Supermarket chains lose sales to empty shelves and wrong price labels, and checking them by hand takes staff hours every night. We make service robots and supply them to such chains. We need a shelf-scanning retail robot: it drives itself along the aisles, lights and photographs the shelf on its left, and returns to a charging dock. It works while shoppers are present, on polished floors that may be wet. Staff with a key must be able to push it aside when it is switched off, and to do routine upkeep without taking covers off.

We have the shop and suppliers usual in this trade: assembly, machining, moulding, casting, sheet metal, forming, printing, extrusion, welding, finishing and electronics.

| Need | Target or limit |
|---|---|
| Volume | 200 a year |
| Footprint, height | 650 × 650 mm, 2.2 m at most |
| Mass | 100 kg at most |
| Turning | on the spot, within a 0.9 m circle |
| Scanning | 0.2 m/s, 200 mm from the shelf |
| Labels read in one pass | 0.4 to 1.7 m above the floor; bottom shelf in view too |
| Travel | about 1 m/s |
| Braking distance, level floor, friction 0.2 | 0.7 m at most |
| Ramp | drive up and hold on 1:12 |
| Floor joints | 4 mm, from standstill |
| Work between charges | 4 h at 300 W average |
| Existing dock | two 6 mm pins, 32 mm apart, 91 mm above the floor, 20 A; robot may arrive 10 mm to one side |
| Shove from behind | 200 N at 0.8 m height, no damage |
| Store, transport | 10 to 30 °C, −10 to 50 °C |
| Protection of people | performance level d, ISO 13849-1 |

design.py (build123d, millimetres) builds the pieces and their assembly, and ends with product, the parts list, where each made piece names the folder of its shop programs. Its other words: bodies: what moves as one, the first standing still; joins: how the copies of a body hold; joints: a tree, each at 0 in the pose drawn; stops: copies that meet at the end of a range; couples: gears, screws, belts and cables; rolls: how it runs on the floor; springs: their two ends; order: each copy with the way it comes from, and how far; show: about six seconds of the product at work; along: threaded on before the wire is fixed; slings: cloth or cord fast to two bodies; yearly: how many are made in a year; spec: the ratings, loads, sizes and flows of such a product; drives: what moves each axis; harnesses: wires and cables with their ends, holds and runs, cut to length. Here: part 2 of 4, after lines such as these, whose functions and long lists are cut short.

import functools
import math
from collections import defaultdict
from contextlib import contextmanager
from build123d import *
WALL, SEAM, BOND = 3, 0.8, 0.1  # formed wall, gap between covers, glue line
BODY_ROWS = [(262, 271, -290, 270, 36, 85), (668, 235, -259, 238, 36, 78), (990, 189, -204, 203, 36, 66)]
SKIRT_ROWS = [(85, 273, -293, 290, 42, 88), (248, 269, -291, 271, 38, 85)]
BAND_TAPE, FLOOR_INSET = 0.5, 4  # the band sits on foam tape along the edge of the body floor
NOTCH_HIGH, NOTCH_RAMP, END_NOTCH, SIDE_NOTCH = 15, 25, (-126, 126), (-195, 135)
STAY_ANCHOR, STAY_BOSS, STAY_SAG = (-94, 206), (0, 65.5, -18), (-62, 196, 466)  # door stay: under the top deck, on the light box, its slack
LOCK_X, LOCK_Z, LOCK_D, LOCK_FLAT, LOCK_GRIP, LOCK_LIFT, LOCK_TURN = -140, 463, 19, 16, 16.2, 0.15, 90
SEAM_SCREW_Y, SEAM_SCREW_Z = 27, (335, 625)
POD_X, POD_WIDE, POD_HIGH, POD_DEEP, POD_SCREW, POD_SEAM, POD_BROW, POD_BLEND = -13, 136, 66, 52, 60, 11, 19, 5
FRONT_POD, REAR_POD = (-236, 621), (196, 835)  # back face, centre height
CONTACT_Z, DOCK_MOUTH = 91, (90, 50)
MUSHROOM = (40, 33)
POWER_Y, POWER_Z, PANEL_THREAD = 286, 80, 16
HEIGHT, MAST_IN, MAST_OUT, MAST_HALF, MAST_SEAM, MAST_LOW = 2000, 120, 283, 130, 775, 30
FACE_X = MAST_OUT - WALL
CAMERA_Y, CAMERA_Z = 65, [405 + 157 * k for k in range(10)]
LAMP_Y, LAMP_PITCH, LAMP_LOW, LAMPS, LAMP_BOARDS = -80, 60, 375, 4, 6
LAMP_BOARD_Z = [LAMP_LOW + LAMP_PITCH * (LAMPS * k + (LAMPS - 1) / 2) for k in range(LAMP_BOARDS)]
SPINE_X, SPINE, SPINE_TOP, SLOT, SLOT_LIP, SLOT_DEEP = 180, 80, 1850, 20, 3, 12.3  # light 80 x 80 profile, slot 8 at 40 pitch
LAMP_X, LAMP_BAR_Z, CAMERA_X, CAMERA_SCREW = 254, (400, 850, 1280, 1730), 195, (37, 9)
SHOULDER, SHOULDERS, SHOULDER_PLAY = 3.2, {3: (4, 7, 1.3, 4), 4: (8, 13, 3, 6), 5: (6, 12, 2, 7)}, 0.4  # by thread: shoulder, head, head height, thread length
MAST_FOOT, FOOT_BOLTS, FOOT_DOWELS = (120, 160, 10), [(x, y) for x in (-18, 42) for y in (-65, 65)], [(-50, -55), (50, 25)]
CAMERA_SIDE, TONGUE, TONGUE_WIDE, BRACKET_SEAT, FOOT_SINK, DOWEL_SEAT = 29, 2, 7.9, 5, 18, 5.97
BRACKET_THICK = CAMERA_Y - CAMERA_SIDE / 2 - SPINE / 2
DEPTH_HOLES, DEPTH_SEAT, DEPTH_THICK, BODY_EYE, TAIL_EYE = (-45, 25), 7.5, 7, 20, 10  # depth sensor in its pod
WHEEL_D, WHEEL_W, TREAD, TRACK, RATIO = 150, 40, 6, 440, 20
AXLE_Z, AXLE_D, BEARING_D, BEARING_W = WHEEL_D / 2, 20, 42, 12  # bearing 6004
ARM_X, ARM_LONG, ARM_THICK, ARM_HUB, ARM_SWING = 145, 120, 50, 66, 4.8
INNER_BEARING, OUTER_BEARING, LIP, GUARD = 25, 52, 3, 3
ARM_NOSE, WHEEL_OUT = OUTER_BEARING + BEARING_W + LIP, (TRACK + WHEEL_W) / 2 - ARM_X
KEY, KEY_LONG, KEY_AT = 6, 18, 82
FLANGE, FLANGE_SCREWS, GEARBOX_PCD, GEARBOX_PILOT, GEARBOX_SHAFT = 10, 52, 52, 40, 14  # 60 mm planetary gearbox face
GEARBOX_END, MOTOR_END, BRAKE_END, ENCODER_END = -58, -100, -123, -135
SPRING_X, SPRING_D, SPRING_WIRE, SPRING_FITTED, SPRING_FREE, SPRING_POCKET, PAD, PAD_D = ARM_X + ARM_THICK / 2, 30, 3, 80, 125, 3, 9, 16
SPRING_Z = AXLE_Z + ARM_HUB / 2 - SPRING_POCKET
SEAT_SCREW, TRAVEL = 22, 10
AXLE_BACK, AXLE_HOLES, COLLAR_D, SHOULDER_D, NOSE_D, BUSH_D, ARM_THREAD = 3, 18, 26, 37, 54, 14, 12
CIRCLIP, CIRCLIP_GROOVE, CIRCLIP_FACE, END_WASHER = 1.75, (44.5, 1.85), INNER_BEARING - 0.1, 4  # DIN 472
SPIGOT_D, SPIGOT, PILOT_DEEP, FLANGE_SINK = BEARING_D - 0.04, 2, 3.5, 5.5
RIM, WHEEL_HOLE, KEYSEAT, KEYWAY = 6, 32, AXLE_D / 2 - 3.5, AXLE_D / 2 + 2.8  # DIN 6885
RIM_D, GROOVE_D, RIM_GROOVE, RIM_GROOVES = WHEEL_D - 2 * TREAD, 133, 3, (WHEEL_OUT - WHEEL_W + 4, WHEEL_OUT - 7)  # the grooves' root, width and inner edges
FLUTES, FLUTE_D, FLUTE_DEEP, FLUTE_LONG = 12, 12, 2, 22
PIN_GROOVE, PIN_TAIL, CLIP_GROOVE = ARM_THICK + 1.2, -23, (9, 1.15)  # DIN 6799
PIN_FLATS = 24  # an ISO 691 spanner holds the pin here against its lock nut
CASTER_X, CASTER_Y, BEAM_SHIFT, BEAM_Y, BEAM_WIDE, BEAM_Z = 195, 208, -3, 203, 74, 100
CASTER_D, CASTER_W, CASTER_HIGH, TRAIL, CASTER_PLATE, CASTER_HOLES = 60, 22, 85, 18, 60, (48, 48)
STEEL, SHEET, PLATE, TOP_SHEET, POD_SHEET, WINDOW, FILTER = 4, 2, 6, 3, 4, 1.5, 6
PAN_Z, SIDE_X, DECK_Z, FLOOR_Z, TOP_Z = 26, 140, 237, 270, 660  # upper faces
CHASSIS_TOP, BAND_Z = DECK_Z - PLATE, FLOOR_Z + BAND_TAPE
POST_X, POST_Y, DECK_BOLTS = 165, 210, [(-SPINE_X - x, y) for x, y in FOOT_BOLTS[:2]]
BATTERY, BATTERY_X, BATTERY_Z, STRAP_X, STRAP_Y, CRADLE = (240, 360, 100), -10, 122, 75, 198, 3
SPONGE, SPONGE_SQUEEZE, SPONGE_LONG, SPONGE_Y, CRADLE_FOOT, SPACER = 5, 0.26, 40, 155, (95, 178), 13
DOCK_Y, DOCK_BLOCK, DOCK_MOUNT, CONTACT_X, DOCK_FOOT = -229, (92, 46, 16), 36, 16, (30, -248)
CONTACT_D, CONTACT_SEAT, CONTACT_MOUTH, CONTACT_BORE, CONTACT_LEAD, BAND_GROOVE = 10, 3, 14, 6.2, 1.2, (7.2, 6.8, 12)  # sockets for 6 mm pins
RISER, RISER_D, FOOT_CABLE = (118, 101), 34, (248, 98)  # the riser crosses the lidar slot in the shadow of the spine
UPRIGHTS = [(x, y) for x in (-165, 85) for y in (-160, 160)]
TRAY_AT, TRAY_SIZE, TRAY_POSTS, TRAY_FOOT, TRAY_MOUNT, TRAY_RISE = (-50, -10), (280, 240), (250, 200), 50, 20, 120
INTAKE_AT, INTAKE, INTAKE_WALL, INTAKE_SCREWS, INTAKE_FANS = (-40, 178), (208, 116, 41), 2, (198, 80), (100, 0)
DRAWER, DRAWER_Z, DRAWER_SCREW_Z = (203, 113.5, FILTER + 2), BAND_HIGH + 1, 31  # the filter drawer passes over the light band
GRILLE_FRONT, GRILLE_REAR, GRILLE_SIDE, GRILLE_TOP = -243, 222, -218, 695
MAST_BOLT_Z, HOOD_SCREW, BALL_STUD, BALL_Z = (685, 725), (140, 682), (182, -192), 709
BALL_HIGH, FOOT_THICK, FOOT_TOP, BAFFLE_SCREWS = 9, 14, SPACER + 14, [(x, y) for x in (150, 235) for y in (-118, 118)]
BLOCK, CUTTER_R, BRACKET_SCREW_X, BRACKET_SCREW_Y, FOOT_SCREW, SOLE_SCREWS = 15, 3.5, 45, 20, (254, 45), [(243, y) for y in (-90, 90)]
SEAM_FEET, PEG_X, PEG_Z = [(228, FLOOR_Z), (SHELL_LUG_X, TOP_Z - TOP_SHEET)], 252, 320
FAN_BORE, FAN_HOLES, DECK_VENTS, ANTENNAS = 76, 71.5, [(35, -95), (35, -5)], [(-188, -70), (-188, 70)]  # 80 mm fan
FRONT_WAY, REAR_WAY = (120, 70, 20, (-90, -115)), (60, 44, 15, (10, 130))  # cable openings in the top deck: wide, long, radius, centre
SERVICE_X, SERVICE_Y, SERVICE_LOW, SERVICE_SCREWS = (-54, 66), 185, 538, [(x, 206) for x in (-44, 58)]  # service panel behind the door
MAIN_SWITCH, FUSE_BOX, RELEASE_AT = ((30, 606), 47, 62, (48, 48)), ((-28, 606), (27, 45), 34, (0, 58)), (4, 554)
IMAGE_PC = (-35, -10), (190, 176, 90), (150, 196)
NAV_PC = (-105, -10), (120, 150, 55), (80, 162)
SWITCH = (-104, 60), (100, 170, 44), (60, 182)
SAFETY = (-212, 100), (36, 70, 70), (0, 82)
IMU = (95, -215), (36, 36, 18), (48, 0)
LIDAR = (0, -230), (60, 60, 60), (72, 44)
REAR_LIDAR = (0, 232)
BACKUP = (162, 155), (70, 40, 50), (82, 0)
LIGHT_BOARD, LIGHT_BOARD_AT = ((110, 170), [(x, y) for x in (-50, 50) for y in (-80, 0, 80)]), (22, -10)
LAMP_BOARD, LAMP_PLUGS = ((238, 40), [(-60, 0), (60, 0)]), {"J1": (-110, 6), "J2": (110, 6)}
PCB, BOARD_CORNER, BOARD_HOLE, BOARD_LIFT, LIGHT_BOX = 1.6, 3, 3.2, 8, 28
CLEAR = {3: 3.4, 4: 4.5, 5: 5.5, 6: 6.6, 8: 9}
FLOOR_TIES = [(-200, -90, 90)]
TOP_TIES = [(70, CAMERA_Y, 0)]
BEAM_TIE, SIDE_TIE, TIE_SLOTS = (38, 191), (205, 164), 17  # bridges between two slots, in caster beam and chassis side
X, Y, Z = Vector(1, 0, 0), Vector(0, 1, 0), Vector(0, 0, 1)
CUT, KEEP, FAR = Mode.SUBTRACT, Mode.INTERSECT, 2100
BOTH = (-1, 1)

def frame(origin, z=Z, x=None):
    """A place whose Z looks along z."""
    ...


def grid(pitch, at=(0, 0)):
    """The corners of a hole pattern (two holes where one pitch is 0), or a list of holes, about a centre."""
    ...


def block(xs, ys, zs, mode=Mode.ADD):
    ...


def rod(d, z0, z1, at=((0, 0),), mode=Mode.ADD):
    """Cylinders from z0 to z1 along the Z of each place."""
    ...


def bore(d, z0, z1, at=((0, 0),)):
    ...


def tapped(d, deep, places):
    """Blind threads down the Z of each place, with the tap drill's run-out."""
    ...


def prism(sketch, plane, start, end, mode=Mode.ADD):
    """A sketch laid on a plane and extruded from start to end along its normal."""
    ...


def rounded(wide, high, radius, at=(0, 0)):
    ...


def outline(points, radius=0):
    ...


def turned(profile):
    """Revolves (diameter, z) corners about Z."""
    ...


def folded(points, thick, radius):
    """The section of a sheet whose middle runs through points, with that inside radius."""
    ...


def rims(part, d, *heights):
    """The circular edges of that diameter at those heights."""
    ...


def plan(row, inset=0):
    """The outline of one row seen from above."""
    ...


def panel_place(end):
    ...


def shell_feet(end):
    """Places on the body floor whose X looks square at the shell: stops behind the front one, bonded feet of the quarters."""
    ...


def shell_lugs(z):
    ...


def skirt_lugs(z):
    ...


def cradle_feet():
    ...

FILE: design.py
def make_chassis_side():
    wall, top = SIDE_X - STEEL / 2, CHASSIS_TOP - STEEL / 2
    with BuildPart() as p:
        prism(folded([(wall, PAN_Z), (wall, top), (200, top)], STEEL, STEEL), Plane.XZ, -225, 225)
        prism(rounded(80, 2 * 124, 8), Plane.YZ, 0, FAR, CUT)  # the gearmotor swings here
        for end in BOTH:
            block((0, FAR), (end * 140, end * FAR), (0, BEAM_Z + PLATE), CUT)
            prism(rounded(130, 56, 15, (end * 120, 168)), Plane.YZ, 0, FAR, CUT)
            bore(10.2, 0, FAR, [frame((0, end * ARM_LONG, AXLE_Z), X)])
            bore(CLEAR[8], 0, FAR, [(POST_X, end * POST_Y), (SPINE_X + FOOT_BOLTS[0][0], end * FOOT_BOLTS[0][1])])
            bore(4, 0, FAR, [(SPRING_X, end * SEAT_SCREW)])
        bore(SPRING_D + 2.4, 0, FAR, [(SPRING_X, 0)])
        for at in grid((0, TIE_SLOTS), SIDE_TIE):
            prism(rounded(9, 6, 2, at), Plane.YZ, 0, FAR, CUT)
    return p.part


def make_caster_beam():
    with BuildPart() as p:
        prism(rounded(2 * CASTER_X + CASTER_PLATE + 6, BEAM_WIDE, 6, (0, BEAM_Y)), Plane.XY, 0, PLATE)
        prism(rounded(160, 80, 10, (0, BEAM_Y + 40)), Plane.XY, 0, PLATE, CUT)  # room for the dock in front, for cables behind
        for side in BOTH:
            for at in grid((TIE_SLOTS, 0), (side * BEAM_TIE[0], BEAM_TIE[1])):
                prism(rounded(6, 9, 2, at), Plane.XY, 0, PLATE, CUT)
            bore(6, 0, PLATE, grid(CASTER_HOLES, (side * CASTER_X, CASTER_Y)))
            bore(CLEAR[6], 0, PLATE, [(side * CRADLE_FOOT[0], CRADLE_FOOT[1])])
    return p.part


def make_caster_pad():
    """Bears the whole top plate of a caster."""
    with BuildPart() as p:
        prism(rounded(CASTER_PLATE + 4, CASTER_PLATE + 4, 6), Plane.XY, 0, BEAM_Z - CASTER_HIGH)
        bore(CLEAR[6], 0, FAR, grid(CASTER_HOLES))
    return p.part


def make_battery_tray():
    """Stands on four flush clinch standoffs, screwed from under the beams, so it stays fast while the straps are off."""
    left, right, floor = BATTERY_X - BATTERY[0] / 2 - 2.5, BATTERY_X + BATTERY[0] / 2 + 2.5, -CRADLE / 2
    with BuildPart() as p:
        prism(folded([(left, 22), (left, floor), (right, floor), (right, 22)], CRADLE, CRADLE), Plane.XZ, -STRAP_Y - 10, STRAP_Y + 10)
        for end in BOTH:
            prism(rounded(180, 120, 15, (BATTERY_X, end * 75)), Plane.XY, -CRADLE, 0, CUT)
            prism(rounded(112, 40, 10, (0, end * (STRAP_Y + 10))), Plane.XY, -CRADLE, 0, CUT)
        bore(8.7, -CRADLE, 0, grid((2 * STRAP_X, 2 * STRAP_Y)) + cradle_feet())  # M6 clinch nuts and standoffs
    return p.part


def make_battery_strap():
    """Stops one end of the pack, and holds it down through a sponge pad under its lip."""
    leg, top, foot, toe = BATTERY[1] / 2 + 2.5, BATTERY[2] + SPONGE * (1 - SPONGE_SQUEEZE) + CRADLE / 2, CRADLE / 2, STRAP_Y + 10
    with BuildPart() as p:
        prism(folded([(SPONGE_Y - SPONGE_LONG / 2, top), (leg, top), (leg, foot), (toe, foot)], CRADLE, CRADLE), Plane.YZ, -13, 13)
        bore(CLEAR[6], 0, CRADLE, [(0, STRAP_Y)])
    return p.part


def make_dock_bracket():
    """Bears the drives' full push against the dock."""
    wall, foot = DOCK_Y + STEEL / 2, PAN_Z + STEEL / 2
    with BuildPart() as p:
        prism(folded([(DOCK_FOOT[1] - 10, foot), (wall, foot), (wall, CONTACT_Z + 14)], STEEL, STEEL), Plane.YZ, -47, 47)
        prism(rounded(52, 86, 8, (0, CONTACT_Z)), Plane.XZ, 0, FAR, CUT)
        bore(CLEAR[4], 0, FAR, [frame((side * DOCK_MOUNT, 0, CONTACT_Z), -Y) for side in BOTH])
        bore(CLEAR[4], 0, FAR, grid((2 * DOCK_FOOT[0], 0), (0, DOCK_FOOT[1])))
    return p.part


def dock_block_outline():
    return rounded(*DOCK_BLOCK[:2], 6)


def make_dock_block():
    """Holds two sunken sockets on shoulders, and floats on rubber mounts."""
    thick, contacts = DOCK_BLOCK[2], grid((2 * CONTACT_X, 0))
    with BuildPart() as p:
        prism(dock_block_outline(), Plane.XY, 0, thick)
        bore(CLEAR[5], 0, thick, contacts)
        bore(CONTACT_D, CONTACT_SEAT, thick, contacts)
        chamfer(rims(p, CONTACT_D, thick), 1)
        bore(4, 0, thick, grid((2 * DOCK_MOUNT, 0)))
    return p.part


def contact_profile():
    d = CONTACT_D - 0.1
    return [(0, -11), (4, -11), (5, -10.5), (5, CONTACT_SEAT), (d, CONTACT_SEAT), (d, CONTACT_MOUTH - 0.4), (d - 0.8, CONTACT_MOUTH), (0, CONTACT_MOUTH)]


def make_dock_contact():
    """A countersunk socket; a louvred band in its groove grips the dock's pin."""
    with BuildPart() as p:
        turned(contact_profile())
        bore(CONTACT_BORE, CONTACT_SEAT + 2, CONTACT_MOUTH)
        chamfer(rims(p, CONTACT_BORE, CONTACT_MOUTH), CONTACT_LEAD)
        bore(*BAND_GROOVE)
    return p.part


def make_base_deck():
    with BuildPart() as p:
        prism(plan(SKIRT_ROWS[1], WALL + 1), Plane.XY, -PLATE, 0)
        bore(CLEAR[8], -PLATE, 0, grid((2 * POST_X, 2 * POST_Y)) + [(SPINE_X + x, y) for x, y in FOOT_BOLTS] + DECK_BOLTS)
        bore(CLEAR[4], -PLATE, 0, skirt_lugs(0))
        bore(6.2, -PLATE, 0, [(SPINE_X + x, y) for x, y in FOOT_DOWELS])
        bore(4, -PLATE, 0, [(FOOT_SCREW[0], end * FOOT_SCREW[1]) for end in BOTH])
        bore(58, -PLATE, 0, grid((2 * SPRING_X, 0)))
        bore(53, -PLATE, 0, [REAR_LIDAR])
        bore(4, -PLATE, 0, grid(LIDAR[2], REAR_LIDAR))
        bore(RISER_D, -PLATE, 0, [RISER])
        bore(18, -PLATE, 0, [FOOT_CABLE])
    return p.part


# ---------------------------------------------------------------- Drive: Z runs outward along the axle, the pivot lies at -X

def arm_outline():
    half = ARM_HUB / 2
    return outline([(half, -half), (half, half), (-half - 4, half), (-ARM_LONG - 14, 13), (-ARM_LONG - 14, -13), (-half - 4, -half)], 7)


def arm_window():
    return outline([(-40, -22), (-40, 22), (-104, 9), (-104, -9)], 7)


def set_screw_place():
    return frame((0, 0, 12), X)


def make_swing_arm():
    """Both bearings lie in one H7 bore, between the lip of the nose and a circlip."""
    with BuildPart() as p:
        prism(arm_outline(), Plane.XY, 0, ARM_THICK)
        rod(NOSE_D, ARM_THICK, ARM_NOSE)
        prism(arm_window(), Plane.XY, 0, ARM_THICK, CUT)
        bore(SHOULDER_D, 0, ARM_NOSE)
        bore(BEARING_D, 0, ARM_NOSE - LIP)
        bore(CIRCLIP_GROOVE[0], CIRCLIP_FACE - CIRCLIP_GROOVE[1], CIRCLIP_FACE)
        bore(BUSH_D, 0, ARM_THICK, [(-ARM_LONG, 0)])
        chamfer(rims(p, BEARING_D, 0) + [e for e in rims(p, BUSH_D, 0, ARM_THICK) if e.is_closed], 0.5)
        tapped(5, ARM_THREAD, [frame((x, y, 0), -Z) for x, y in grid((FLANGE_SCREWS, FLANGE_SCREWS))])
        bore(CLEAR[6], 0, FAR, [set_screw_place()])  # for the key of the set screw
        bore(SPRING_D + 1, -SPRING_POCKET, 0, [frame((0, side * ARM_HUB / 2, ARM_THICK / 2), Y * side) for side in BOTH])
    return p.part


def gearbox_screws():
    return [Rot(0, 0, 90 * k) * Pos(GEARBOX_PCD / 2, 0) for k in range(4)]


def flange_outline():
    return rounded(ARM_HUB, ARM_HUB, 7)


def make_motor_flange():
    with BuildPart() as p:
        prism(flange_outline(), Plane.XY, -FLANGE, 0)
        rod(SPIGOT_D, 0, SPIGOT)
        bore(COLLAR_D + 2, -FLANGE, SPIGOT)
        bore(GEARBOX_PILOT, -FLANGE, PILOT_DEEP - FLANGE)
        chamfer(rims(p, GEARBOX_PILOT, -FLANGE) + rims(p, SPIGOT_D, SPIGOT), 0.5)
        bore(CLEAR[5], -FLANGE, 0, gearbox_screws() + grid((FLANGE_SCREWS, FLANGE_SCREWS)))
        bore(9, -FLANGE_SINK, 0, gearbox_screws())
    return p.part


def axle_profile():
    end, seat, hub = WHEEL_OUT - 1, AXLE_D + 0.01, AXLE_D - 0.02  # k6 under the bearings, a slip fit in the wheel
    return [(0, AXLE_BACK), (COLLAR_D - 1, AXLE_BACK), (COLLAR_D, AXLE_BACK + 0.5), (COLLAR_D, INNER_BEARING), (seat, INNER_BEARING),
            (seat, ARM_NOSE - LIP), (hub, ARM_NOSE - LIP + 1), (hub, end - 1), (AXLE_D - 2, end), (0, end)]


def axle_keyseats():
    """An open slot for the gearbox's key, and the wheel's keyseat to DIN 6885."""
    with BuildSketch(Plane.YZ.offset(5)) as slot, Locations((0, 8)):
        SlotOverall(26, 5, rotation=90)
    with BuildSketch(Plane.YZ.offset(KEYSEAT)) as seat, Locations((0, KEY_AT)):
        SlotOverall(KEY_LONG, KEY, rotation=90)
    return slot.sketch, seat.sketch


def make_axle():
    with BuildPart() as p:
        turned(axle_profile())
        bore(GEARBOX_SHAFT, AXLE_BACK, AXLE_BACK + AXLE_HOLES)
        chamfer(rims(p, GEARBOX_SHAFT, AXLE_BACK), 0.5)
        tapped(8, AXLE_HOLES, [Pos(0, 0, WHEEL_OUT - 1)])
        bore(5, 0, -FAR, [set_screw_place()])
        for seat in axle_keyseats():
            extrude(seat, 10, mode=CUT)
    return p.part


def make_bearing_spacer():
    with BuildPart() as p:
        rod(COLLAR_D, 0, OUTER_BEARING - INNER_BEARING - BEARING_W)
        bore(AXLE_D + 0.2, 0, FAR)
    return p.part


def make_thread_guard():
    """Spaces the wheel from the bearing and keeps fibres off its seal."""
    with BuildPart() as p:
        rod(COLLAR_D, -LIP, 1)
        rod(NOSE_D, 1, GUARD)
        bore(AXLE_D + 0.2, -LIP, GUARD)
    return p.part


def wheel_holes():
    return [Rot(0, 0, 30 + 60 * k) * Pos(42, 0) for k in range(6)]


def rim_flutes():
    return [Rot(0, 0, 360 * k / FLUTES) * Pos(RIM_D / 2 - FLUTE_DEEP + FLUTE_D / 2, 0) for k in range(FLUTES)]


def wheel_rim():
    """What the tyre is moulded round: two grooves hold it sideways, and the flutes carry the torque."""
    with BuildPart() as p:
        rod(RIM_D, WHEEL_OUT - WHEEL_W, WHEEL_OUT)
        for z in RIM_GROOVES:
            bore(WHEEL_D, z, z + RIM_GROOVE)
            rod(GROOVE_D, z, z + RIM_GROOVE)
        bore(FLUTE_D, WHEEL_OUT - FLUTE_LONG, WHEEL_OUT, rim_flutes())
    return p.part


def make_wheel_hub():
    back = WHEEL_OUT - WHEEL_W
    with BuildPart() as p:
        add(wheel_rim())
        bore(RIM_D - 2 * RIM, back, ARM_NOSE + GUARD)
        bore(AXLE_D, back, WHEEL_OUT)
        chamfer(rims(p, AXLE_D, ARM_NOSE + GUARD), 0.5)
        bore(WHEEL_HOLE, back, WHEEL_OUT, wheel_holes())
        block((0, KEYWAY), (-KEY / 2, KEY / 2), (back, WHEEL_OUT), CUT)  # DIN 6885 keyway
    return p.part


def make_tyre():
    with BuildPart() as p:
        rod(WHEEL_D, WHEEL_OUT - WHEEL_W, WHEEL_OUT)
        fillet(p.edges().filter_by(GeomType.CIRCLE), 4)
        add(wheel_rim(), mode=CUT)
    return p.part


def pin_profile():
    end, wall, journal = ARM_THICK + 6, SIDE_X - ARM_X, 11.96
    return [(0, PIN_TAIL), (8, PIN_TAIL), (10, PIN_TAIL + 1), (10, wall), (28, wall), (28, -1.1), (journal, -1.1), (journal, end - 1), (10, end), (0, end)]


def make_pivot_pin():
    root, wide = CLIP_GROOVE
    with BuildPart() as p:
        turned(pin_profile())
        bore(BUSH_D, PIN_GROOVE, PIN_GROOVE + wide)
        rod(root, PIN_GROOVE, PIN_GROOVE + wide)
        block((-PIN_FLATS / 2, PIN_FLATS / 2), (-FAR, FAR), (-FAR, FAR), KEEP)
    return p.part


def make_suspension_spring():
    with BuildPart() as p:
        rod(SPRING_D, 0, SPRING_FITTED)
        bore(SPRING_D - 2 * SPRING_WIRE, 0, SPRING_FITTED)
    return p.part


def seat_profile():
    seat, tip = SPRING_Z + SPRING_FITTED - CHASSIS_TOP, SPRING_Z + TRAVEL + PAD - CHASSIS_TOP
    pilot = SPRING_D - 2 * SPRING_WIRE - 1
    return [(0, tip), (PAD_D, tip), (PAD_D, seat - 12), (pilot, seat - 6), (pilot, seat), (SPRING_D + 1, seat), (SPRING_D + 2, seat + 0.5), (SPRING_D + 2, 0), (55, 0), (55, 3), (0, 3)]


def make_spring_seat():
    """Hangs through the chassis flange; a short pilot centres the spring. The stem carries the upper pad, and leaves the swinging coils 4 mm a side."""
    with BuildPart() as p:
        turned(seat_profile())
        bore(CLEAR[4], 0, 3, grid((0, 2 * SEAT_SCREW)))
        bore(4, -SPRING_D, SPRING_D, [frame((0, 0, seat_profile()[0][1] + 5), X)])  # a pin here cages the spring while the drive is changed
    return p.part


# ---------------------------------------------------------------- Body frame

def make_post():
    with BuildPart() as p:
        rod(22, 0, FLOOR_Z - PLATE - DECK_Z)
        bore(8.5, 0, FAR)
    return p.part


def make_body_floor():
    with BuildPart() as p:
        prism(plan(BODY_ROWS[0], FLOOR_INSET), Plane.XY, -PLATE, 0)
        prism(rounded(2 * (MAST_OUT - 137), 222, 40, (MAST_OUT, 0)), Plane.XY, -PLATE, 0, CUT)
        with BuildSketch(), Locations(INTAKE_AT), GridLocations(31, 0, 6, 1):  # air inlet
            RectangleRounded(25, 96, 6)
        extrude(amount=-PLATE, mode=CUT)
        bore(CLEAR[8], -PLATE, 0, grid((2 * POST_X, 2 * POST_Y)) + UPRIGHTS)
        bore(11, -PLATE, 0, skirt_lugs(0))  # the driver reaches the skirt's screws through these
        bore(6, -PLATE, 0, grid(TRAY_POSTS, TRAY_AT))
        bore(4, -PLATE, 0, [xy for at, _, holes in (LIDAR, IMU, SAFETY, BACKUP) for xy in grid(holes, at)])
        bore(CLEAR[4], -PLATE, 0, grid(INTAKE_SCREWS, INTAKE_AT))
        bore(4, -PLATE, 0, grid((0, 2 * SEAM_SCREW_Y), (-SEAM_FEET[0][0], 0)) + [tie[:2] for tie in FLOOR_TIES])
        bore(4, -PLATE, 0, BAFFLE_SCREWS)
        bore(6, -PLATE, 0, [Pos(0, 0, -FLOOR_Z) * foot for end in BOTH for foot in shell_feet(end)])
        bore(53, -PLATE, 0, [LIDAR[0]])
        bore(RISER_D, -PLATE, 0, [RISER])
    return p.part


def make_mast_baffle():
    """Closes the body floor round the spine, so that the cooling air goes up and fingers stay out."""
    with BuildPart() as p:
        prism(rounded(144, 2 * (MAST_HALF - WALL - 1), 4, (FACE_X - 73, 0)), Plane.XY, 0, PLATE)
        prism(rounded(2 * SPINE + 2, SPINE + 2, 3, (SPINE_X - SPINE / 2, 0)), Plane.XY, 0, PLATE, CUT)
        bore(CLEAR[4], 0, PLATE, BAFFLE_SCREWS)
        bore(18, 0, PLATE, [FOOT_CABLE])
    return p.part


def intake_fan_screws():
    return [xy for fan in grid(INTAKE_FANS) for xy in grid((FAN_HOLES, FAN_HOLES), fan)]


def drawer_screw_place():
    return frame((0, INTAKE[1] / 2, DRAWER_SCREW_Z), Y)


def make_intake_box():
    """Covers the air inlet behind the door. Its two fans can draw only outside air, through the filter, and keep the body under pressure."""
    wide, deep, high = INTAKE
    slot = DRAWER_Z + DRAWER[2] + 0.3
    with BuildPart() as p:
        prism(rounded(wide, deep, 2), Plane.XY, 0, high)
        prism(rounded(wide - 2 * INTAKE_WALL, deep - 2 * INTAKE_WALL, 1), Plane.XY, 0, high - WALL, CUT)
        for side in BOTH:
            block((side * (wide / 2 - 7), side * (wide / 2 - 1)), (1 - deep / 2, deep / 2 - 1), (DRAWER_Z - INTAKE_WALL, DRAWER_Z))  # runners
        with Locations(grid(INTAKE_SCREWS)):
            block((-5, 5), (-5, 5), (0, DRAWER_Z))
        for x in (0, *(x for x, _ in grid(INTAKE_FANS))):
            block((x - 2, x + 2), (1 - deep / 2, deep / 2 - 1), (slot, slot + 6))  # ribs that keep the foam down
        rod(10, high - 8, high, intake_fan_screws())
        rod(11, -9, 0, [drawer_screw_place()])
        block((INTAKE_WALL - wide / 2, wide / 2 - INTAKE_WALL), (0, deep), (DRAWER_Z, slot), CUT)
        bore(FAN_BORE, high - WALL, high, grid(INTAKE_FANS))
        bore(5, high - 8, high, intake_fan_screws())
        bore(5, 0, 9, grid(INTAKE_SCREWS))
        bore(5, -9, 0, [drawer_screw_place()])
    return p.part


def make_filter_drawer():
    """Pulls out through the open door once its thumb screw is undone; the foam lies loose on its grid."""
    (wide, deep, high), front = DRAWER, INTAKE[1] / 2
    with BuildPart() as p:
        prism(rounded(wide, deep + 2, 2, (0, front + 1 - deep / 2)), Plane.XY, DRAWER_Z, DRAWER_Z + high)
        block((-INTAKE[0] / 2, INTAKE[0] / 2), (front, front + WALL), (DRAWER_Z, INTAKE[2] - 2))
        block((-30, 30), (front, front + 14), (DRAWER_Z, DRAWER_Z + WALL))  # grip
        prism(filter_outline(), Plane.XY, DRAWER_Z + 2, DRAWER_Z + high, CUT)
        with BuildSketch(), GridLocations(32, 50, 6, 2):
            RectangleRounded(29, 47, 2)
        extrude(amount=INTAKE[2], mode=CUT)
        bore(CLEAR[4], 0, WALL, [drawer_screw_place()])
    return p.part


def filter_outline():
    return rounded(DRAWER[0] - 5, DRAWER[1] - 7.5, 4)


def make_air_filter():
    with BuildPart() as p:
        prism(filter_outline(), Plane.XY, 0, FILTER)
    return p.part


def upright_section():
    """30 x 30 profile, slot 8."""
    with BuildSketch() as s:
        RectangleRounded(30, 30, 2)
        with PolarLocations(0, 4):
            Polygon((15, -4.1), (15, 4.1), (12.8, 4.1), (12.8, 8.2), (10, 8.2), (6, 4.2), (6, -4.2), (10, -8.2), (12.8, -8.2), (12.8, -4.1), align=None, mode=CUT)
        Circle(3.4, mode=CUT)
    return s.sketch


def make_upright():
    long = TOP_Z - TOP_SHEET - FLOOR_Z
    with BuildPart() as p:
        prism(upright_section(), Plane.XY, 0, long)
        bore(8, 0, 20)
        bore(8, long - 20, long)
    return p.part


def make_tray():
    """One tray for both levels, with the holes of all that either carries. The driver reaches the image computer's screws through the upper one's spare holes."""
    wide, deep = TRAY_SIZE[0] / 2, TRAY_SIZE[1] / 2
    local = lambda holes, at: grid(holes, (at[0] - TRAY_AT[0], at[1] - TRAY_AT[1]))
    with BuildPart() as p:
        prism(folded([(-deep, -14), (-deep, -1), (deep, -1), (deep, -14)], SHEET, SHEET), Plane.YZ, -wide, wide)
        bore(CLEAR[6], -SHEET, 0, grid(TRAY_POSTS))
        bore(5.4, -SHEET, 0, local(IMAGE_PC[2], IMAGE_PC[0]) + local(NAV_PC[2], NAV_PC[0]))  # M4 clinch nuts
        bore(4.2, -SHEET, 0, local(LIGHT_BOARD[1], LIGHT_BOARD_AT))  # M3 clinch nuts
    return p.part


def bracket_screws(end):
    back = (FRONT_POD if end < 0 else REAR_POD)[0]
    return grid((2 * BRACKET_SCREW_X, 0), (POD_X, back - end * BRACKET_SCREW_Y))


def cable_way(end, gap=0):
    wide, long, radius, at = FRONT_WAY if end < 0 else REAR_WAY
    return rounded(wide + 2 * gap, long + 2 * gap, radius + gap, at)


def hood_screws():
    return [frame((side * HOOD_SCREW[0], GRILLE_REAR, HOOD_SCREW[1]), Y) for side in BOTH]


def top_deck_nuts():
    """M4 clinch nuts, each on the face away from what it holds."""
    upper = bracket_screws(-1) + [STAY_ANCHOR] + SERVICE_SCREWS
    lower = grid(SWITCH[2], SWITCH[0]) + bracket_screws(1) + [tie[:2] for tie in TOP_TIES]
    return [*(Pos(*xy, TOP_Z) for xy in upper), *(frame((*xy, TOP_Z - TOP_SHEET), -Z) for xy in lower), *(screw * frame((0, 0, -TOP_SHEET), -Z) for screw in hood_screws())]

def make_top_deck():
    """Its slotted flanges are the grilles behind the hood's notches; the fourth braces the mast."""
    t, r, mid, low, spine = TOP_SHEET, 4, TOP_Z - TOP_SHEET / 2, TOP_Z - TOP_SHEET, SPINE_X - SPINE / 2
    front, rear, side = GRILLE_FRONT + t + r, GRILLE_REAR - t - r, GRILLE_SIDE + t + r

    def flange(face, top):
        inward = -math.copysign(1, face)
        return folded([(face + 40 * inward, mid), (face + inward * t / 2, mid), (face + inward * t / 2, top)], t, r)

    with BuildPart() as p:
        with BuildSketch(Plane.XY.offset(low)) as s:
            with Locations((0, (front + rear) / 2)):
                Rectangle(-2 * side, rear - front)
            fillet(s.vertices().group_by(Axis.Y)[-1], 58)
            fillet(s.vertices().group_by(Axis.Y)[0], 25)
        extrude(amount=t)
        prism(rounded(2 * (MAST_OUT - 105), 2 * MAST_HALF + 4, 10, (MAST_OUT, 0)), Plane.XY, 0, FAR, CUT)
        prism(flange(GRILLE_FRONT, GRILLE_TOP), Plane.YZ, -150, 150)
        prism(flange(GRILLE_REAR, GRILLE_TOP), Plane.YZ, -150, 150)
        prism(flange(GRILLE_SIDE, GRILLE_TOP), Plane.XZ, -150, 205)
        prism(flange(spine, MAST_BOLT_Z[1] + 15), Plane.XZ, -SPINE / 2, SPINE / 2)
        with BuildSketch(Plane.XZ), Locations((0, 680)), GridLocations(12, 0, 17, 1):
            Rectangle(5, 14)
        extrude(amount=FAR, both=True, mode=CUT)
        with BuildSketch(Plane.YZ), Locations((sum(SIDE_NOTCH) / 2, 680)), GridLocations(12, 0, 24, 1):
            Rectangle(5, 14)
        extrude(amount=-FAR, mode=CUT)
        for end in BOTH:
            prism(cable_way(end), Plane.XY, 0, FAR, CUT)
        bore(FAN_BORE, 0, FAR, DECK_VENTS)
        bore(CLEAR[8], 0, FAR, UPRIGHTS + [frame((0, end * SLOT, z), X) for end in BOTH for z in MAST_BOLT_Z])
        bore(CLEAR[4], 0, FAR, shell_lugs(0) + grid((0, 2 * SEAM_SCREW_Y), (-SEAM_FEET[1][0], 0)))
        bore(5.4, -t, 0, top_deck_nuts())
        bore(CLEAR[5], 0, FAR, grid((2 * BALL_STUD[0], 0), (0, BALL_STUD[1])))
        bore(CLEAR[6], 0, FAR, ANTENNAS)
    return p.part


def service_place(at):
    """A place on the face of the service panel; Z looks at the door."""
    return frame((at[0], SERVICE_Y, at[1]), Y, -X)


def service_screws():
    return [service_place(at) * Pos(*xy) for at, _, _, holes in (MAIN_SWITCH, FUSE_BOX) for xy in grid(holes)]


def make_service_panel():
    """Hangs under the top deck behind the locked door, with the main switch, the blade fuses and the brake release."""
    t = TOP_SHEET
    wall, foot = SERVICE_Y - t / 2, TOP_Z - TOP_SHEET - t / 2
    with BuildPart() as p:
        prism(folded([(wall, SERVICE_LOW), (wall, foot), (SERVICE_SCREWS[0][1] + 8, foot)], t, 4), Plane.YZ, *SERVICE_X)
        bore(MAIN_SWITCH[1], -t, 0, [service_place(MAIN_SWITCH[0])])
        prism(rounded(*FUSE_BOX[1], 2), Plane(service_place(FUSE_BOX[0])), -t, 0, CUT)
        bore(PANEL_THREAD + 0.2, -t, 0, [service_place(RELEASE_AT)])
        bore(5.4, -t, 0, service_screws())  # M4 clinch nuts
        bore(CLEAR[4], 0, FAR, SERVICE_SCREWS)
    return p.part


def make_sensor_bracket(end):
    """Carries a body pod: it hangs under the top deck in front and stands on it behind."""
    back, z = FRONT_POD if end < 0 else REAR_POD
    wall, foot = back - end * POD_SHEET / 2, TOP_Z + POD_SHEET / 2 if end > 0 else TOP_Z - TOP_SHEET - POD_SHEET / 2
    with BuildPart() as p:
        prism(folded([(back - end * 36, foot), (wall, foot), (wall, z + end * (POD_HIGH / 2 + 1))], POD_SHEET, POD_SHEET), Plane.YZ, POD_X - 74, POD_X + 74)
        prism(rounded(90, 40, 8, (POD_X, z + 3)), Plane.XZ, -FAR, FAR, CUT)
        if end > 0:
            prism(rounded(120, 104, 12, (POD_X - 58, GRILLE_TOP + 47)), Plane.XZ, -FAR, FAR, CUT)  # a hand passes from the hatch to the switch's plugs
        bore(CLEAR[4], -FAR, FAR, [frame((POD_X + side * POD_SCREW, 0, z + 12), Y) for side in BOTH])
        bore(CLEAR[4], 0, FAR, bracket_screws(end))
    return p.part


def make_pod_brace():
    """Leads a shove on the rear pod down to the head of the front left upright."""
    t, (x, y), ear, z = POD_SHEET, UPRIGHTS[2], POD_X + POD_SCREW, REAR_POD[1] + 12
    web, wall, foot = ear + 13, REAR_POD[0] - 1.5 * t, TOP_Z + t / 2
    neck, ankle = wall - 14, foot + 12
    with BuildPart() as p:
        prism(outline([(neck, z - 15), (neck, z + 15), (y - 12, ankle + 18), (y - 12, ankle), (y + 12, ankle)]), Plane.YZ, web - t / 2, web + t / 2)
        prism(folded([(web, neck), (web, wall), (ear - 9, wall)], t, t), Plane.XY, z - 15, z + 15)
        prism(folded([(web, ankle), (web, foot), (x + 12, foot)], t, t), Plane.XZ, -y - 12, -y + 12)
        bore(CLEAR[4], -t, t, [frame((ear, wall, z), Y)])
        bore(CLEAR[8], TOP_Z, ankle, [(x, y)])
    return p.part


# ---------------------------------------------------------------- Mast frame

def mast_foot_outline():
    return rounded(*MAST_FOOT[:2], 8)


def make_mast_foot():
    thick = MAST_FOOT[2]
    with BuildPart() as p:
        prism(mast_foot_outline(), Plane.XY, 0, thick)
        bore(CLEAR[8], 0, thick, FOOT_BOLTS)
        bore(DOWEL_SEAT, 0, thick, FOOT_DOWELS)
        with Locations([frame((x, y, 0), -Z) for x, y in grid((2 * SLOT, 2 * SLOT))]):
            CounterSinkHole(CLEAR[8] / 2, FOOT_SINK / 2, counter_sink_angle=90)  # ISO 10642
    return p.part


def spine_section():
    face, lip = SPINE / 2, SPINE / 2 - SLOT_LIP
    slot = [(face, 4.1), (lip, 4.1), (lip, 10), (33.5, 10), (face - SLOT_DEEP, 4.5)]
    void = [(38, 8), (32.6, 8), (26.6, 13.6), (0, 13.6)]
    whole = lambda half: [(x, -y) for x, y in reversed(half)] + half
    with BuildSketch() as s:
        RectangleRounded(SPINE, SPINE, 3)
        with PolarLocations(0, 4):
            Polygon(*whole(void), align=None, mode=CUT)
            with Locations((0, -SLOT), (0, SLOT)):
                Polygon(*whole(slot), align=None, mode=CUT)
        with GridLocations(2 * SLOT, 2 * SLOT, 2, 2):
            Circle(3.4, mode=CUT)
        with GridLocations(70, 70, 2, 2):
            RectangleRounded(6, 6, 1, mode=CUT)
    return s.sketch


def make_spine():
    long, cores = SPINE_TOP - DECK_Z - MAST_FOOT[2], grid((2 * SLOT, 2 * SLOT))
    with BuildPart() as p:
        prism(spine_section(), Plane.XY, 0, long)
        bore(8, 0, 24, cores)
        bore(8, long - 24, long, cores)
    return p.part


def camera_screws():
    return grid((0, 2 * CAMERA_SCREW[1]), (CAMERA_X + CAMERA_SCREW[0] - SPINE_X, 0))


def camera_bracket_outline():
    return rounded(92, 30, 3, (18, 0))


def make_camera_bracket():
    """Lies on the spine's rear face (z = 0); the tongue aims the camera."""
    with BuildPart() as p:
        prism(camera_bracket_outline(), Plane.XY, 0, BRACKET_THICK)
        block((SLOT - TONGUE_WIDE / 2, SLOT + TONGUE_WIDE / 2), (-15, 15), (-TONGUE, 0))
        bore(CLEAR[5], 0, FAR, [(-SLOT, 0)])
        bore(10, BRACKET_SEAT, FAR, [(-SLOT, 0)])
        bore(CLEAR[3], 0, FAR, camera_screws())
    return p.part


def lamp_bar_section():
    """A finned plate for the lamp boards, on a leg that reaches to the spine."""
    spine, edge, leg = SPINE_X + SPINE / 2, LAMP_Y - 21, LAMP_Y + 21
    with BuildSketch() as s:
        Polygon((LAMP_X, edge), (LAMP_X, leg), (spine + 3, leg), (spine + 3, -10), (spine, -10), (spine, leg - 3), (LAMP_X - 5, leg - 3), (LAMP_X - 5, edge), align=None)
        with Locations([(LAMP_X - 10, LAMP_Y + y) for y in (-20, -12.5, -5, 5, 12)]):
            Rectangle(12, 2)
    return s.sketch


def lamp_place(z):
    return frame((LAMP_X, LAMP_Y, z), X, -Z)


def make_lamp_bar():
    half = LAMPS * LAMP_PITCH / 2
    with BuildPart() as p:
        prism(lamp_bar_section(), Plane.XY, LAMP_BOARD_Z[0] - half, LAMP_BOARD_Z[-1] + half)
        bore(3, -5, 0, [lamp_place(z) * Pos(*xy) for z in LAMP_BOARD_Z for xy in grid(LAMP_BOARD[1])])
        bore(CLEAR[5], 0, FAR, [frame((0, -SLOT, z), X) for z in LAMP_BAR_Z])
    return p.part


def make_board(board):
    size, holes = board
    with BuildPart() as p:
        prism(rounded(*size, BOARD_CORNER), Plane.XY, 0, PCB)
        bore(BOARD_HOLE, 0, PCB, holes)
    return p.part


# ---------------------------------------------------------------- Standard parts

def hexagon(across, z0, z1, mode=Mode.ADD):
    with BuildSketch() as s:
        RegularPolygon(across / 2, 6, major_radius=False)
    prism(s.sketch, Plane.XY, z0, z1, mode)


def make_cap_screw(d, long):
    head, key = {3: (5.5, 2.5), 4: (7, 3), 5: (8.5, 4), 6: (10, 5), 8: (13, 6)}[d]
    with BuildPart() as p:
        turned([(0, -long), (0.8 * d, -long), (d, 0.1 * d - long), (d, 0), (head, 0), (head, 0.9 * d), (0.9 * head, d), (0, d)])
        hexagon(key, 0.45 * d, d, CUT)
    return p.part


def make_button_screw(d, long):
    head, key = {3: (5.7, 2), 4: (7.6, 2.5), 5: (9.5, 3), 6: (10.5, 4), 8: (14, 5)}[d]
    with BuildPart() as p:
        rod(head, 0, 0.55 * d)
        fillet(rims(p, head, 0.55 * d), 0.44 * d)
        rod(d, -long, 0)
        hexagon(key, 0.2 * d, d, CUT)
    return p.part


def make_countersunk_screw(d, long):
    with BuildPart() as p:
        turned([(0, -long), (d, -long), (d, -0.62 * d), (2.24 * d, 0), (0, 0)])
        hexagon(0.625 * d, -0.4 * d, 0, CUT)
    return p.part


def make_tapping_screw(d, long):
    with BuildPart() as p:
        turned([(0, -long), (0.6, -long), (d, 0.8 * d - long), (d, 0), (5.5, 0), (5.5, 1.4), (3.6, 2.4), (0, 2.4)])
        block((-1.5, 1.5), (-0.3, 0.3), (1.1, 3), CUT)
        block((-0.3, 0.3), (-1.5, 1.5), (1.1, 3), CUT)
    return p.part


def make_set_screw(d, long):
    with BuildPart() as p:
        turned([(0, -long), (0.7 * d, -long), (d, 0.15 * d - long), (d, 0), (0, 0)])
        hexagon(d / 2, -d / 2, 0, CUT)
    return p.part


def make_thumb_screw():
    """DIN 653, M4 x 8."""
    with BuildPart() as p:
        turned([(0, -8), (3.2, -8), (4, -7.6), (4, 0), (16, 0), (16, 3), (15, 3.5), (0, 3.5)])
    return p.part


def make_shoulder_screw(d):
    shoulder, head, high, long = SHOULDERS[d]
    top = SHOULDER + high
    with BuildPart() as p:
        turned([(0, -long), (d, -long), (d, 0), (shoulder, 0), (shoulder, SHOULDER), (head, SHOULDER), (head, top - high / 3), (head - 2 * high / 3, top), (0, top)])
        hexagon({3: 2, 4: 3, 5: 3}[d], top - 2.5, top, CUT)
    return p.part


def make_hex_screw():
    """ISO 4017, M4 x 12."""
    with BuildPart() as p:
        hexagon(7, 0, 2.8)
        turned([(0, -12), (3.2, -12), (4, -11.6), (4, 0), (0, 0)])
    return p.part


def make_nut(d, across, high, collar=0):
    with BuildPart() as p:
        hexagon(across, 0, high)
        if collar:
            rod(0.85 * across, high, high + collar)
        bore(d, 0, high + collar)
    return p.part


def make_ring(inside, outside, z0, z1):
    """Washers, spacers, inserts and bearing rings."""
    with BuildPart() as p:
        rod(outside, z0, z1)
        bore(inside, z0, z1)
    return p.part


def make_flanged_ring(inside, outside, long, flange, thick):
    """Flanged bushes and clinch nuts."""
    with BuildPart() as p:
        rod(outside, -long, 0)
        rod(flange, 0, thick)
        bore(inside, -long, thick)
    return p.part


def make_cylinder(d, long):
    with BuildPart() as p:
        rod(d, 0, long)
    return p.part


def make_slot_nut(d):
    """For slot 8; z = 0 is the profile's face. A sprung ball presses on the slot's floor, so that the nut stays where it is pushed."""
    with BuildPart() as p:
        block((-6.7, 6.7), (-9, 9), (-7.5, -SLOT_LIP))
        block((-3.9, 3.9), (-9, 9), (-SLOT_LIP, -0.8))
        rod(4.4, 0.8 - SLOT_DEEP, -7.5, [(0, 6.5)])
        with Locations((0, 6.5, 1.5 - SLOT_DEEP)):
            Sphere(1.5)
        bore(d, -9, 0)
    return p.part


def make_contact_band():
    with BuildPart() as p:
        add(make_ring(5.8, BAND_GROOVE[0], 0, 5))
        block((0, CONTACT_D), (-1.7, 1.7), (0, 5), CUT)
    return p.part


def make_pivot_clip():
    with BuildPart() as p:
        rod(18.5, 0, 1.1)
        bore(9, 0, 1.1)
        prism(outline([(0, -3.8), (3, -3.8), (10, -5), (10, 5), (3, 3.8), (0, 3.8)]), Plane.XY, 0, 1.1, CUT)
    return p.part


def make_bearing_circlip():
    outer = CIRCLIP_GROOVE[0] / 2
    with BuildPart() as p:
        with BuildSketch():
            Circle(outer)
            with Locations((0, -0.8)):
                Circle(outer - 3.3, mode=CUT)
            with Locations(grid((12, 0), (0, -18))):
                Circle(2.6)
                Circle(1.25, mode=CUT)
            Rectangle(7.1, 2 * outer, align=(Align.CENTER, Align.MAX), mode=CUT)
        extrude(amount=CIRCLIP)
    return p.part


def make_wheel_key():
    with BuildPart() as p:
        with BuildSketch():
            SlotOverall(KEY_LONG, KEY)
        extrude(amount=KEY)
    return p.part


def make_standoff(d, across, long):
    with BuildPart() as p:
        hexagon(across, 0, long)
        rod(d, -8, 0)
        bore(d, long - 12, long)
    return p.part


def make_tray_mount():
    with BuildPart() as p:
        rod(20, 0, TRAY_MOUNT)
        rod(6, -10, 0)
        bore(6, TRAY_MOUNT - 7, TRAY_MOUNT)
    return p.part


def make_dock_mount():
    with BuildPart() as p:
        rod(15, 0, 15)
        rod(4, -10, 25)
    return p.part


def make_ball_stud():
    """DIN 71803, form C."""
    with BuildPart() as p:
        hexagon(7, 0, 2.5)
        rod(5, -10.2, 0)
        rod(4, 0, BALL_HIGH)
        with Locations((0, 0, BALL_HIGH)):
            Sphere(4)
    return p.part


def make_edge_trim(end):
    with BuildPart() as p:
        prism(cable_way(end), Plane.XY, -TOP_SHEET, 0)
        for z in (0, -TOP_SHEET - 1.5):
            prism(cable_way(end, 1.5), Plane.XY, z, z + 1.5)
        prism(cable_way(end, -2), Plane.XY, -FAR, FAR, CUT)
    return p.part


def make_battery_pad():
    with BuildPart() as p:
        Box(25, SPONGE_LONG, SPONGE, align=(Align.CENTER, Align.CENTER, Align.MIN))
    return p.part


def make_cable_grommet():
    with BuildPart() as p:
        turned([(3.5, 2), (24, 2), (24, 0), (18, 0), (18, -PLATE), (22, -PLATE), (19, -PLATE - 3), (3.5, -PLATE - 3)])
    return p.part


def make_tie_mount():
    """A saddle for a bundle along X, with a tunnel for the tie each side of its screw."""
    with BuildPart() as p:
        prism(rounded(24, 15, 2), Plane.XY, 0, 6)
        bore(CLEAR[4], 0, 6)
        bore(8.4, 3, 6)
        for end in BOTH:
            block((end * 5.5, end * 10), (-8, 8), (2, 4), CUT)
    return p.part


# ---------------------------------------------------------------- Bought units

CASTER_AXLE = [frame((0, TRAIL, CASTER_D / 2 - CASTER_HIGH), X)]


def make_caster_plate():
    with BuildPart() as p:
        prism(rounded(CASTER_PLATE, CASTER_PLATE, 6), Plane.XY, -2.5, 0)
        turned([(0, -2.5), (36, -2.5), (44, -6.5), (10, -6.5), (10, -14.1), (15, -14.1), (12, -16), (0, -16)])
        bore(CLEAR[6], -3, 0, grid(CASTER_HOLES))
    return p.part


def make_caster_fork():
    with BuildPart() as p:
        low = CASTER_D / 2 - CASTER_HIGH - 10
        prism(folded([(-17.25, low), (-17.25, -12.75), (17.25, -12.75), (17.25, low)], 2.5, 3), Plane.XZ, -50, 50)
        prism(outline([(-24, 0), (24, 0), (TRAIL + 12, low), (TRAIL - 6, low), (-24, -20)], 5), Plane.YZ, -30, 30, KEEP)
        turned([(0, -6.55), (44, -6.55), (48, -11.5), (0, -11.5)])
        bore(10.1, -15, 0)
        rod(8, -18.5, 18.5, CASTER_AXLE)
        for side in BOTH:
            rod(13, side * 18.5, side * 21, CASTER_AXLE)
    return p.part


def make_caster_wheel():
    with BuildPart() as p:
        rod(CASTER_D, -CASTER_W / 2, CASTER_W / 2, CASTER_AXLE)
        fillet(p.edges().filter_by(GeomType.CIRCLE), 5)
        for side in BOTH:
            bore(CASTER_D - 20, side * 5, side * CASTER_W, CASTER_AXLE)
        rod(20, -15.9, 15.9, CASTER_AXLE)
        bore(8.1, -16, 16, CASTER_AXLE)
    return p.part


def make_gearbox():
    with BuildPart() as p:
        rod(60, GEARBOX_END, -FLANGE)
        rod(GEARBOX_PILOT - 0.02, -FLANGE, 3 - FLANGE)
        bore(44, GEARBOX_END, -22)
        bore(17.05, -22, 0)
        bore(5, -FLANGE - 10, -FLANGE, gearbox_screws())
    return p.part


def make_gearbox_output():
    with BuildPart() as p:
        rod(43, GEARBOX_END + 2, -22.05)
        rod(17, -23, 4 - FLANGE)
        rod(GEARBOX_SHAFT - 0.02, -FLANGE, 19)
        block((0, 9), (-2.49, 2.49), (2, 17))
        bore(10.2, GEARBOX_END, GEARBOX_END + 16)
    return p.part


def make_motor_stator():
    with BuildPart() as p:
        rod(60, MOTOR_END, GEARBOX_END)
        chamfer(p.edges().filter_by(GeomType.CIRCLE), 1)
        bore(33, MOTOR_END + 6, GEARBOX_END - 6)
        bore(8.04, MOTOR_END, GEARBOX_END)
    return p.part


def make_motor_rotor():
    with BuildPart() as p:
        rod(8, ENCODER_END + 3, GEARBOX_END + 1)
        rod(10, GEARBOX_END + 0.05, GEARBOX_END + 15)  # sun pinion
        rod(32, MOTOR_END + 7, GEARBOX_END - 7)  # magnets
        rod(34, MOTOR_END - 6, MOTOR_END - 0.05)  # brake disc
        rod(26, BRAKE_END - 6, BRAKE_END - 5)  # code disc
    return p.part


def make_motor_brake():
    with BuildPart() as p:
        rod(46, BRAKE_END, MOTOR_END)
        bore(36, MOTOR_END - 6.2, MOTOR_END)
        bore(10, BRAKE_END, MOTOR_END)
    return p.part


def make_motor_encoder():
    with BuildPart() as p:
        rod(38, ENCODER_END, BRAKE_END)
        bore(30, ENCODER_END + 2, BRAKE_END)
    return p.part


# Socket mouths: wide, high, deep
MOUTH = {"RJ45": (12, 7, 13), "USB-A": (12.5, 5, 12), "micro USB": (7.5, 2.5, 5), "XT60": (16, 8.6, 8), "XT30": (10.5, 5.5, 7), "SMA": (6.5, 6.5, 4),
         "Micro-Fit 2x1": (4, 7.2, 6), "Micro-Fit 2x2": (7, 7.2, 6), "Micro-Fit 2x4": (13, 7.2, 6), "Micro-Fit 2x6": (19, 7.2, 6),
         "Mini-Fit 2x1": (5.5, 10, 9), "Mini-Fit 2x3": (14, 10, 9), "JST GH 8": (11.5, 4.3, 4), "JST XH 2": (7.5, 6, 5), "JST XH 3": (10, 6, 5)}
# Sockets of each unit: plug, mouth, way out, row
SOCKETS = {
    "Battery": {"power": ("XT60", (-40, BATTERY[1] / 2, 62), Y, X), "data": ("JST XH 3", (-40, BATTERY[1] / 2, 30), Y, X)},
    "Motor driver": {"left": ("Mini-Fit 2x3", (56, 40, 16), Y, X), "right": ("Mini-Fit 2x3", (-56, 40, 16), Y, X),
                     "left sense": ("JST GH 8", (30, 40, 16), Y, X), "right sense": ("JST GH 8", (-30, 40, 16), Y, X),
                     "power": ("XT30", (11, 40, 12), Y, X), "control": ("Micro-Fit 2x6", (-10, 40, 12), Y, X)},
    "Safety relay": {"stop": ("Micro-Fit 2x2", (8, 26, 70), Z, X), "drives": ("Micro-Fit 2x6", (0, 10, 70), Z, X),
                     "rear lidar": ("Micro-Fit 2x4", (0, -8, 70), Z, X), "front lidar": ("Micro-Fit 2x4", (0, -26, 70), Z, X)},
    "Lidar": {"safety": ("Micro-Fit 2x4", (-14, 14, 60), Z, X), "net": ("RJ45", (12, -6, 60), Z, X)},
    "Brake supply": {"line": ("Micro-Fit 2x2", (-20, 0, 50), Z, X), "button": ("JST XH 2", (22, 0, 50), Z, X)},
    "Inertial sensor": {"usb": ("micro USB", (0, 0, 18), Z, X)},
    "Image computer": {name: (plug, (x, IMAGE_PC[1][1] / 2, z), Y, X) for name, plug, x, z in (("power", "Mini-Fit 2x1", 50, 55), ("net", "RJ45", -50, 50), ("foot", "USB-A", 58, 22))},
    "Navigation computer": {"power": ("Micro-Fit 2x1", (42, 75, 30), Y, X), "serial": ("JST XH 3", (60, 10, 36), X, Y), "can": ("JST XH 3", (0, 75, 24), Y, X),
                            "rear": ("USB-A", (-30, 75, 34), Y, X), "rear lidar": ("RJ45", (22, 75, 24), Y, X), "lidar": ("RJ45", (-12, -75, 20), -Y, X), "net": ("RJ45", (-42, -75, 32), -Y, X),
                            "front": ("USB-A", (10, -75, 38), -Y, X), "imu": ("USB-A", (24, -75, 18), -Y, X), "hub": ("USB-A", (40, -55, 55), Z, X),
                            "wifi 1": ("SMA", (-48, -40, 55), Z, X), "wifi 2": ("SMA", (-48, 60, 55), Z, X)},
    "Network switch": {"power": ("Micro-Fit 2x1", (38, -85, 26), -Y, X), "navigation": ("RJ45", (-16, -85, 26), -Y, X), "image": ("RJ45", (50, 66, 26), X, Y),
                       **{f"camera {k + 1}": ("RJ45", (50, CAMERA_Y - SWITCH[0][1] + 17 * (k % 5 - 2), 13 + 18 * (k // 5)), X, Y) for k in range(len(CAMERA_Z))}},
    "USB hub": {**{name: ("USB-A", (13 * k - 26, 45, 14), Y, Z) for k, name in enumerate(("tail", "dome", "depth", "head", "ranger"))},
                **{name: ("USB-A", (26 * k - 26, -45, 14), -Y, Z) for k, name in enumerate(("rear port", "up", "front port"))}, "power": ("Micro-Fit 2x1", (0, -25, 26), Z, X)},
    "Shelf camera": {"net": ("RJ45", (0, 0, CAMERA_SIDE / 2), -X, Y)},
    "Depth sensor": {"usb": ("micro USB", (-32, 0, DEPTH_SEAT + DEPTH_THICK), Z, X)},
    "Head camera": {"usb": ("micro USB", (0, 6, -32), -Z, X)},
    "Port camera": {"usb": ("micro USB", (0, 0, -18), -Z, X)},
    "Dome camera": {"usb": ("micro USB", (0, 0, -18), -Z, X)},
    "Stop button": {"contacts": ("Micro-Fit 2x2", (0, 0, -28), -Z, X)},
    "Power button": {"contact": ("JST XH 2", (0, 0, -22), -Z, X)},
    "Release button": {"contact": ("JST XH 2", (0, 0, -22), -Z, X)},
    "Shelf ranger": {"usb": ("micro USB", (-19, 0, 16), -X, Y)},
}
# Pairs of screw terminals in the back of a unit: middle, row
TERMINAL_PITCH, TERMINALS = 10, {
    "Main switch": {"in": ((-11, 5, -MAIN_SWITCH[2]), Y), "out": ((11, 5, -MAIN_SWITCH[2]), Y), "off": ((0, -14, -MAIN_SWITCH[2]), X)},
    "Fuse box": {"in": ((0, 10, -FUSE_BOX[2]), Y), "out": ((0, -10, -FUSE_BOX[2]), Y)},
}


def sockets(piece):
    for plug, at, out, row in SOCKETS[piece].values():
        wide, high, deep = MOUTH[plug]
        with Locations(frame(at, out, row)):
            block((-wide / 2, wide / 2), (-high / 2, high / 2), (-deep, 0), CUT)
            if high > 8:  # the wall between the poles
                block((-wide / 2, wide / 2), (-0.4, 0.4), (-deep, -1))


def make_unit(piece, spec, fins=0, hole=CLEAR[4]):
    """A cased unit on a 3 mm mounting flange."""
    _, (wide, deep, high), holes = spec
    with BuildPart() as p:
        prism(rounded(wide, deep, 3), Plane.XY, 0, high)
        prism(rounded(max(wide, holes[0] + 10), max(deep, holes[1] + 10), 3), Plane.XY, 0, 3)
        bore(hole, 0, 3, grid(holes))
        if fins:
            with GridLocations(8, 0, fins, 1):
                block((-2.5, 2.5), (-deep, deep), (high - 8, high), CUT)
        sockets(piece)
    return p.part


HUB, RANGER = ((0, 0), (70, 90, 26), (2 * SLOT, 102)), ((0, 0), (38, 38, 52), (50, 0))


def make_lidar():
    """Its head looks out of the slot: the front one stands on the body floor, the rear one hangs under the base deck."""
    with BuildPart() as p:
        add(make_unit("Lidar", LIDAR))
        turned([(0, 0), (51, 0), (51, -8), (44, -29), (0, -29)])
    return p.part


def make_image_computer():
    """Its front feet are open slots, and all its plugs face the door."""
    with BuildPart() as p:
        add(make_unit("Image computer", IMAGE_PC, fins=22))
        for side in BOTH:
            prism(rounded(8.4, 20, 4.1, (side * IMAGE_PC[2][0] / 2, -IMAGE_PC[2][1] / 2 - 5.5)), Plane.XY, 0, 3, CUT)
    return p.part


def make_battery():
    with BuildPart() as p:
        Box(*BATTERY, align=(Align.CENTER, Align.CENTER, Align.MIN))
        fillet(p.edges(), 4)
        block((-50, 50), (-BATTERY[1] / 2, 18 - BATTERY[1] / 2), (50, 75), CUT)  # recessed grip
        block((-50, 50), (3 - BATTERY[1] / 2, 18 - BATTERY[1] / 2), (50, 88), CUT)
        sockets("Battery")
    return p.part


def make_fan():
    with BuildPart() as p:
        prism(rounded(80, 80, 4), Plane.XY, 0, 25)
        bore(FAN_BORE, 0, 25)
        bore(4.3, 0, 25, grid((FAN_HOLES, FAN_HOLES)))
        rod(35, 0, 23)
        with PolarLocations(0, 4):
            block((15, 39), (-2, 2), (0, 3))
        with PolarLocations(26, 7), Locations((0, 0, 14)):
            Box(20, 19, 1.2, rotation=(45, 0, 0))
    return p.part


def make_shelf_camera():
    axis = [frame((0, 0, CAMERA_SIDE / 2), X)]
    with BuildPart() as p:
        block((0, 50), (-CAMERA_SIDE / 2, CAMERA_SIDE / 2), (0, CAMERA_SIDE))
        rod(25.4, 50, 54, axis)  # C mount
        rod(30, 54, 82, axis)
        bore(24, 80, 82, axis)
        bore(3, 0, 6.5, grid((0, 2 * CAMERA_SCREW[1]), (CAMERA_SCREW[0], 0)))
        sockets("Shelf camera")
    return p.part


def make_depth_sensor():
    with BuildPart() as p:
        prism(rounded(80, 17, 4, (sum(DEPTH_HOLES) / 2, 0)), Plane.XY, DEPTH_SEAT, DEPTH_SEAT + DEPTH_THICK)
        prism(rounded(35, 14, 6.9), Plane.XY, 0.5, DEPTH_SEAT)
        bore(3.2, 0, FAR, [(x, 0) for x in DEPTH_HOLES])
        sockets("Depth sensor")
    return p.part


def make_head_camera():
    with BuildPart() as p:
        prism(rounded(30, 30, 3), Plane.XY, -32, -12)
        prism(rounded(52, 12, 3), Plane.XY, -14.5, -12)
        rod(26, -12, -3)
        bore(3.2, -15, -12, grid((44, 0)))
        sockets("Head camera")
    return p.part


def make_panel_camera(piece, d, high):
    with BuildPart() as p:
        rod(d, 0, high)
        fillet(rims(p, d, high), 0.8 * high)
        rod(PANEL_THREAD, -18, 0)
        bore(0.45 * d, high - 0.6, high)
        sockets(piece)
    return p.part


def make_stop_button():
    d, high = MUSHROOM
    with BuildPart() as p:
        rod(d, high - 13, high)
        fillet(rims(p, d, high), 7)
        rod(22, 0, 12)
        rod(PANEL_THREAD, -10, high - 13)
        rod(15, -28, -10)
        sockets("Stop button")
    return p.part


def make_push_button(piece):
    with BuildPart() as p:
        rod(19, 0, 2)
        rod(12, 2, 3)
        rod(PANEL_THREAD, -10, 0)
        rod(15, -22, -10)
        sockets(piece)
    return p.part


def terminals(piece):
    for at, row in TERMINALS[piece].values():
        bore(6, -10, 0, [frame(at, -Z, row) * Pos(*xy) for xy in grid((TERMINAL_PITCH, 0))])


def make_main_switch():
    _, opening, deep, holes = MAIN_SWITCH
    with BuildPart() as p:
        prism(rounded(64, 64, 5), Plane.XY, 0, 3)
        rod(opening - 1, -deep, 0)
        rod(40, 3, 12)
        prism(rounded(12, 44, 4), Plane.XY, 12, 30)
        bore(CLEAR[4], 0, 3, grid(holes))
        terminals("Main switch")
    return p.part


def make_fuse_box():
    _, (wide, high), deep, holes = FUSE_BOX
    with BuildPart() as p:
        prism(rounded(wide + 7, holes[1] + 10, 4), Plane.XY, 0, 3)
        prism(rounded(wide - 1, high - 1, 2), Plane.XY, -deep, 6)
        with GridLocations(0, 13, 1, 3):
            block((-9.5, 9.5), (-2.5, 2.5), (6, 12))  # blade fuses, ISO 8820-3 type C
        bore(CLEAR[4], 0, 3, grid(holes))
        terminals("Fuse box")
    return p.part


def make_lock_barrel():
    with BuildPart() as p:
        rod(LOCK_D, 0.2 - LOCK_GRIP, 0)
        Box(LOCK_D, LOCK_FLAT, 2 * LOCK_GRIP, mode=KEEP)
        rod(23, 0, 2.5)
        chamfer(rims(p, 23, 2.5), 1)
        bore(13.1, -LOCK_GRIP, 3)
    return p.part


def make_lock_nut():
    with BuildPart() as p:
        hexagon(22, -5, -2)
        bore(LOCK_D + 0.1, -5, -2)
    return p.part


def make_lock_cam():
    """The plug that the key turns, with its cam and screw."""
    with BuildPart() as p:
        rod(13, -LOCK_GRIP, 2.5)
        Box(2.3, 7.8, 28, mode=CUT)
        prism(rounded(43, 16, 5, (13.5, 0)), Plane.XY, -LOCK_GRIP - 2, -LOCK_GRIP)
        hexagon(8, -LOCK_GRIP - 5.5, -LOCK_GRIP - 2)
    return p.part


def stay_eyes():
    """The stay's ends on frame and door; X is the way that its rope leaves."""
    return frame((*STAY_ANCHOR, TOP_Z - TOP_SHEET), -Z, X), panel_place(1) * frame(STAY_BOSS, -Z, Y)
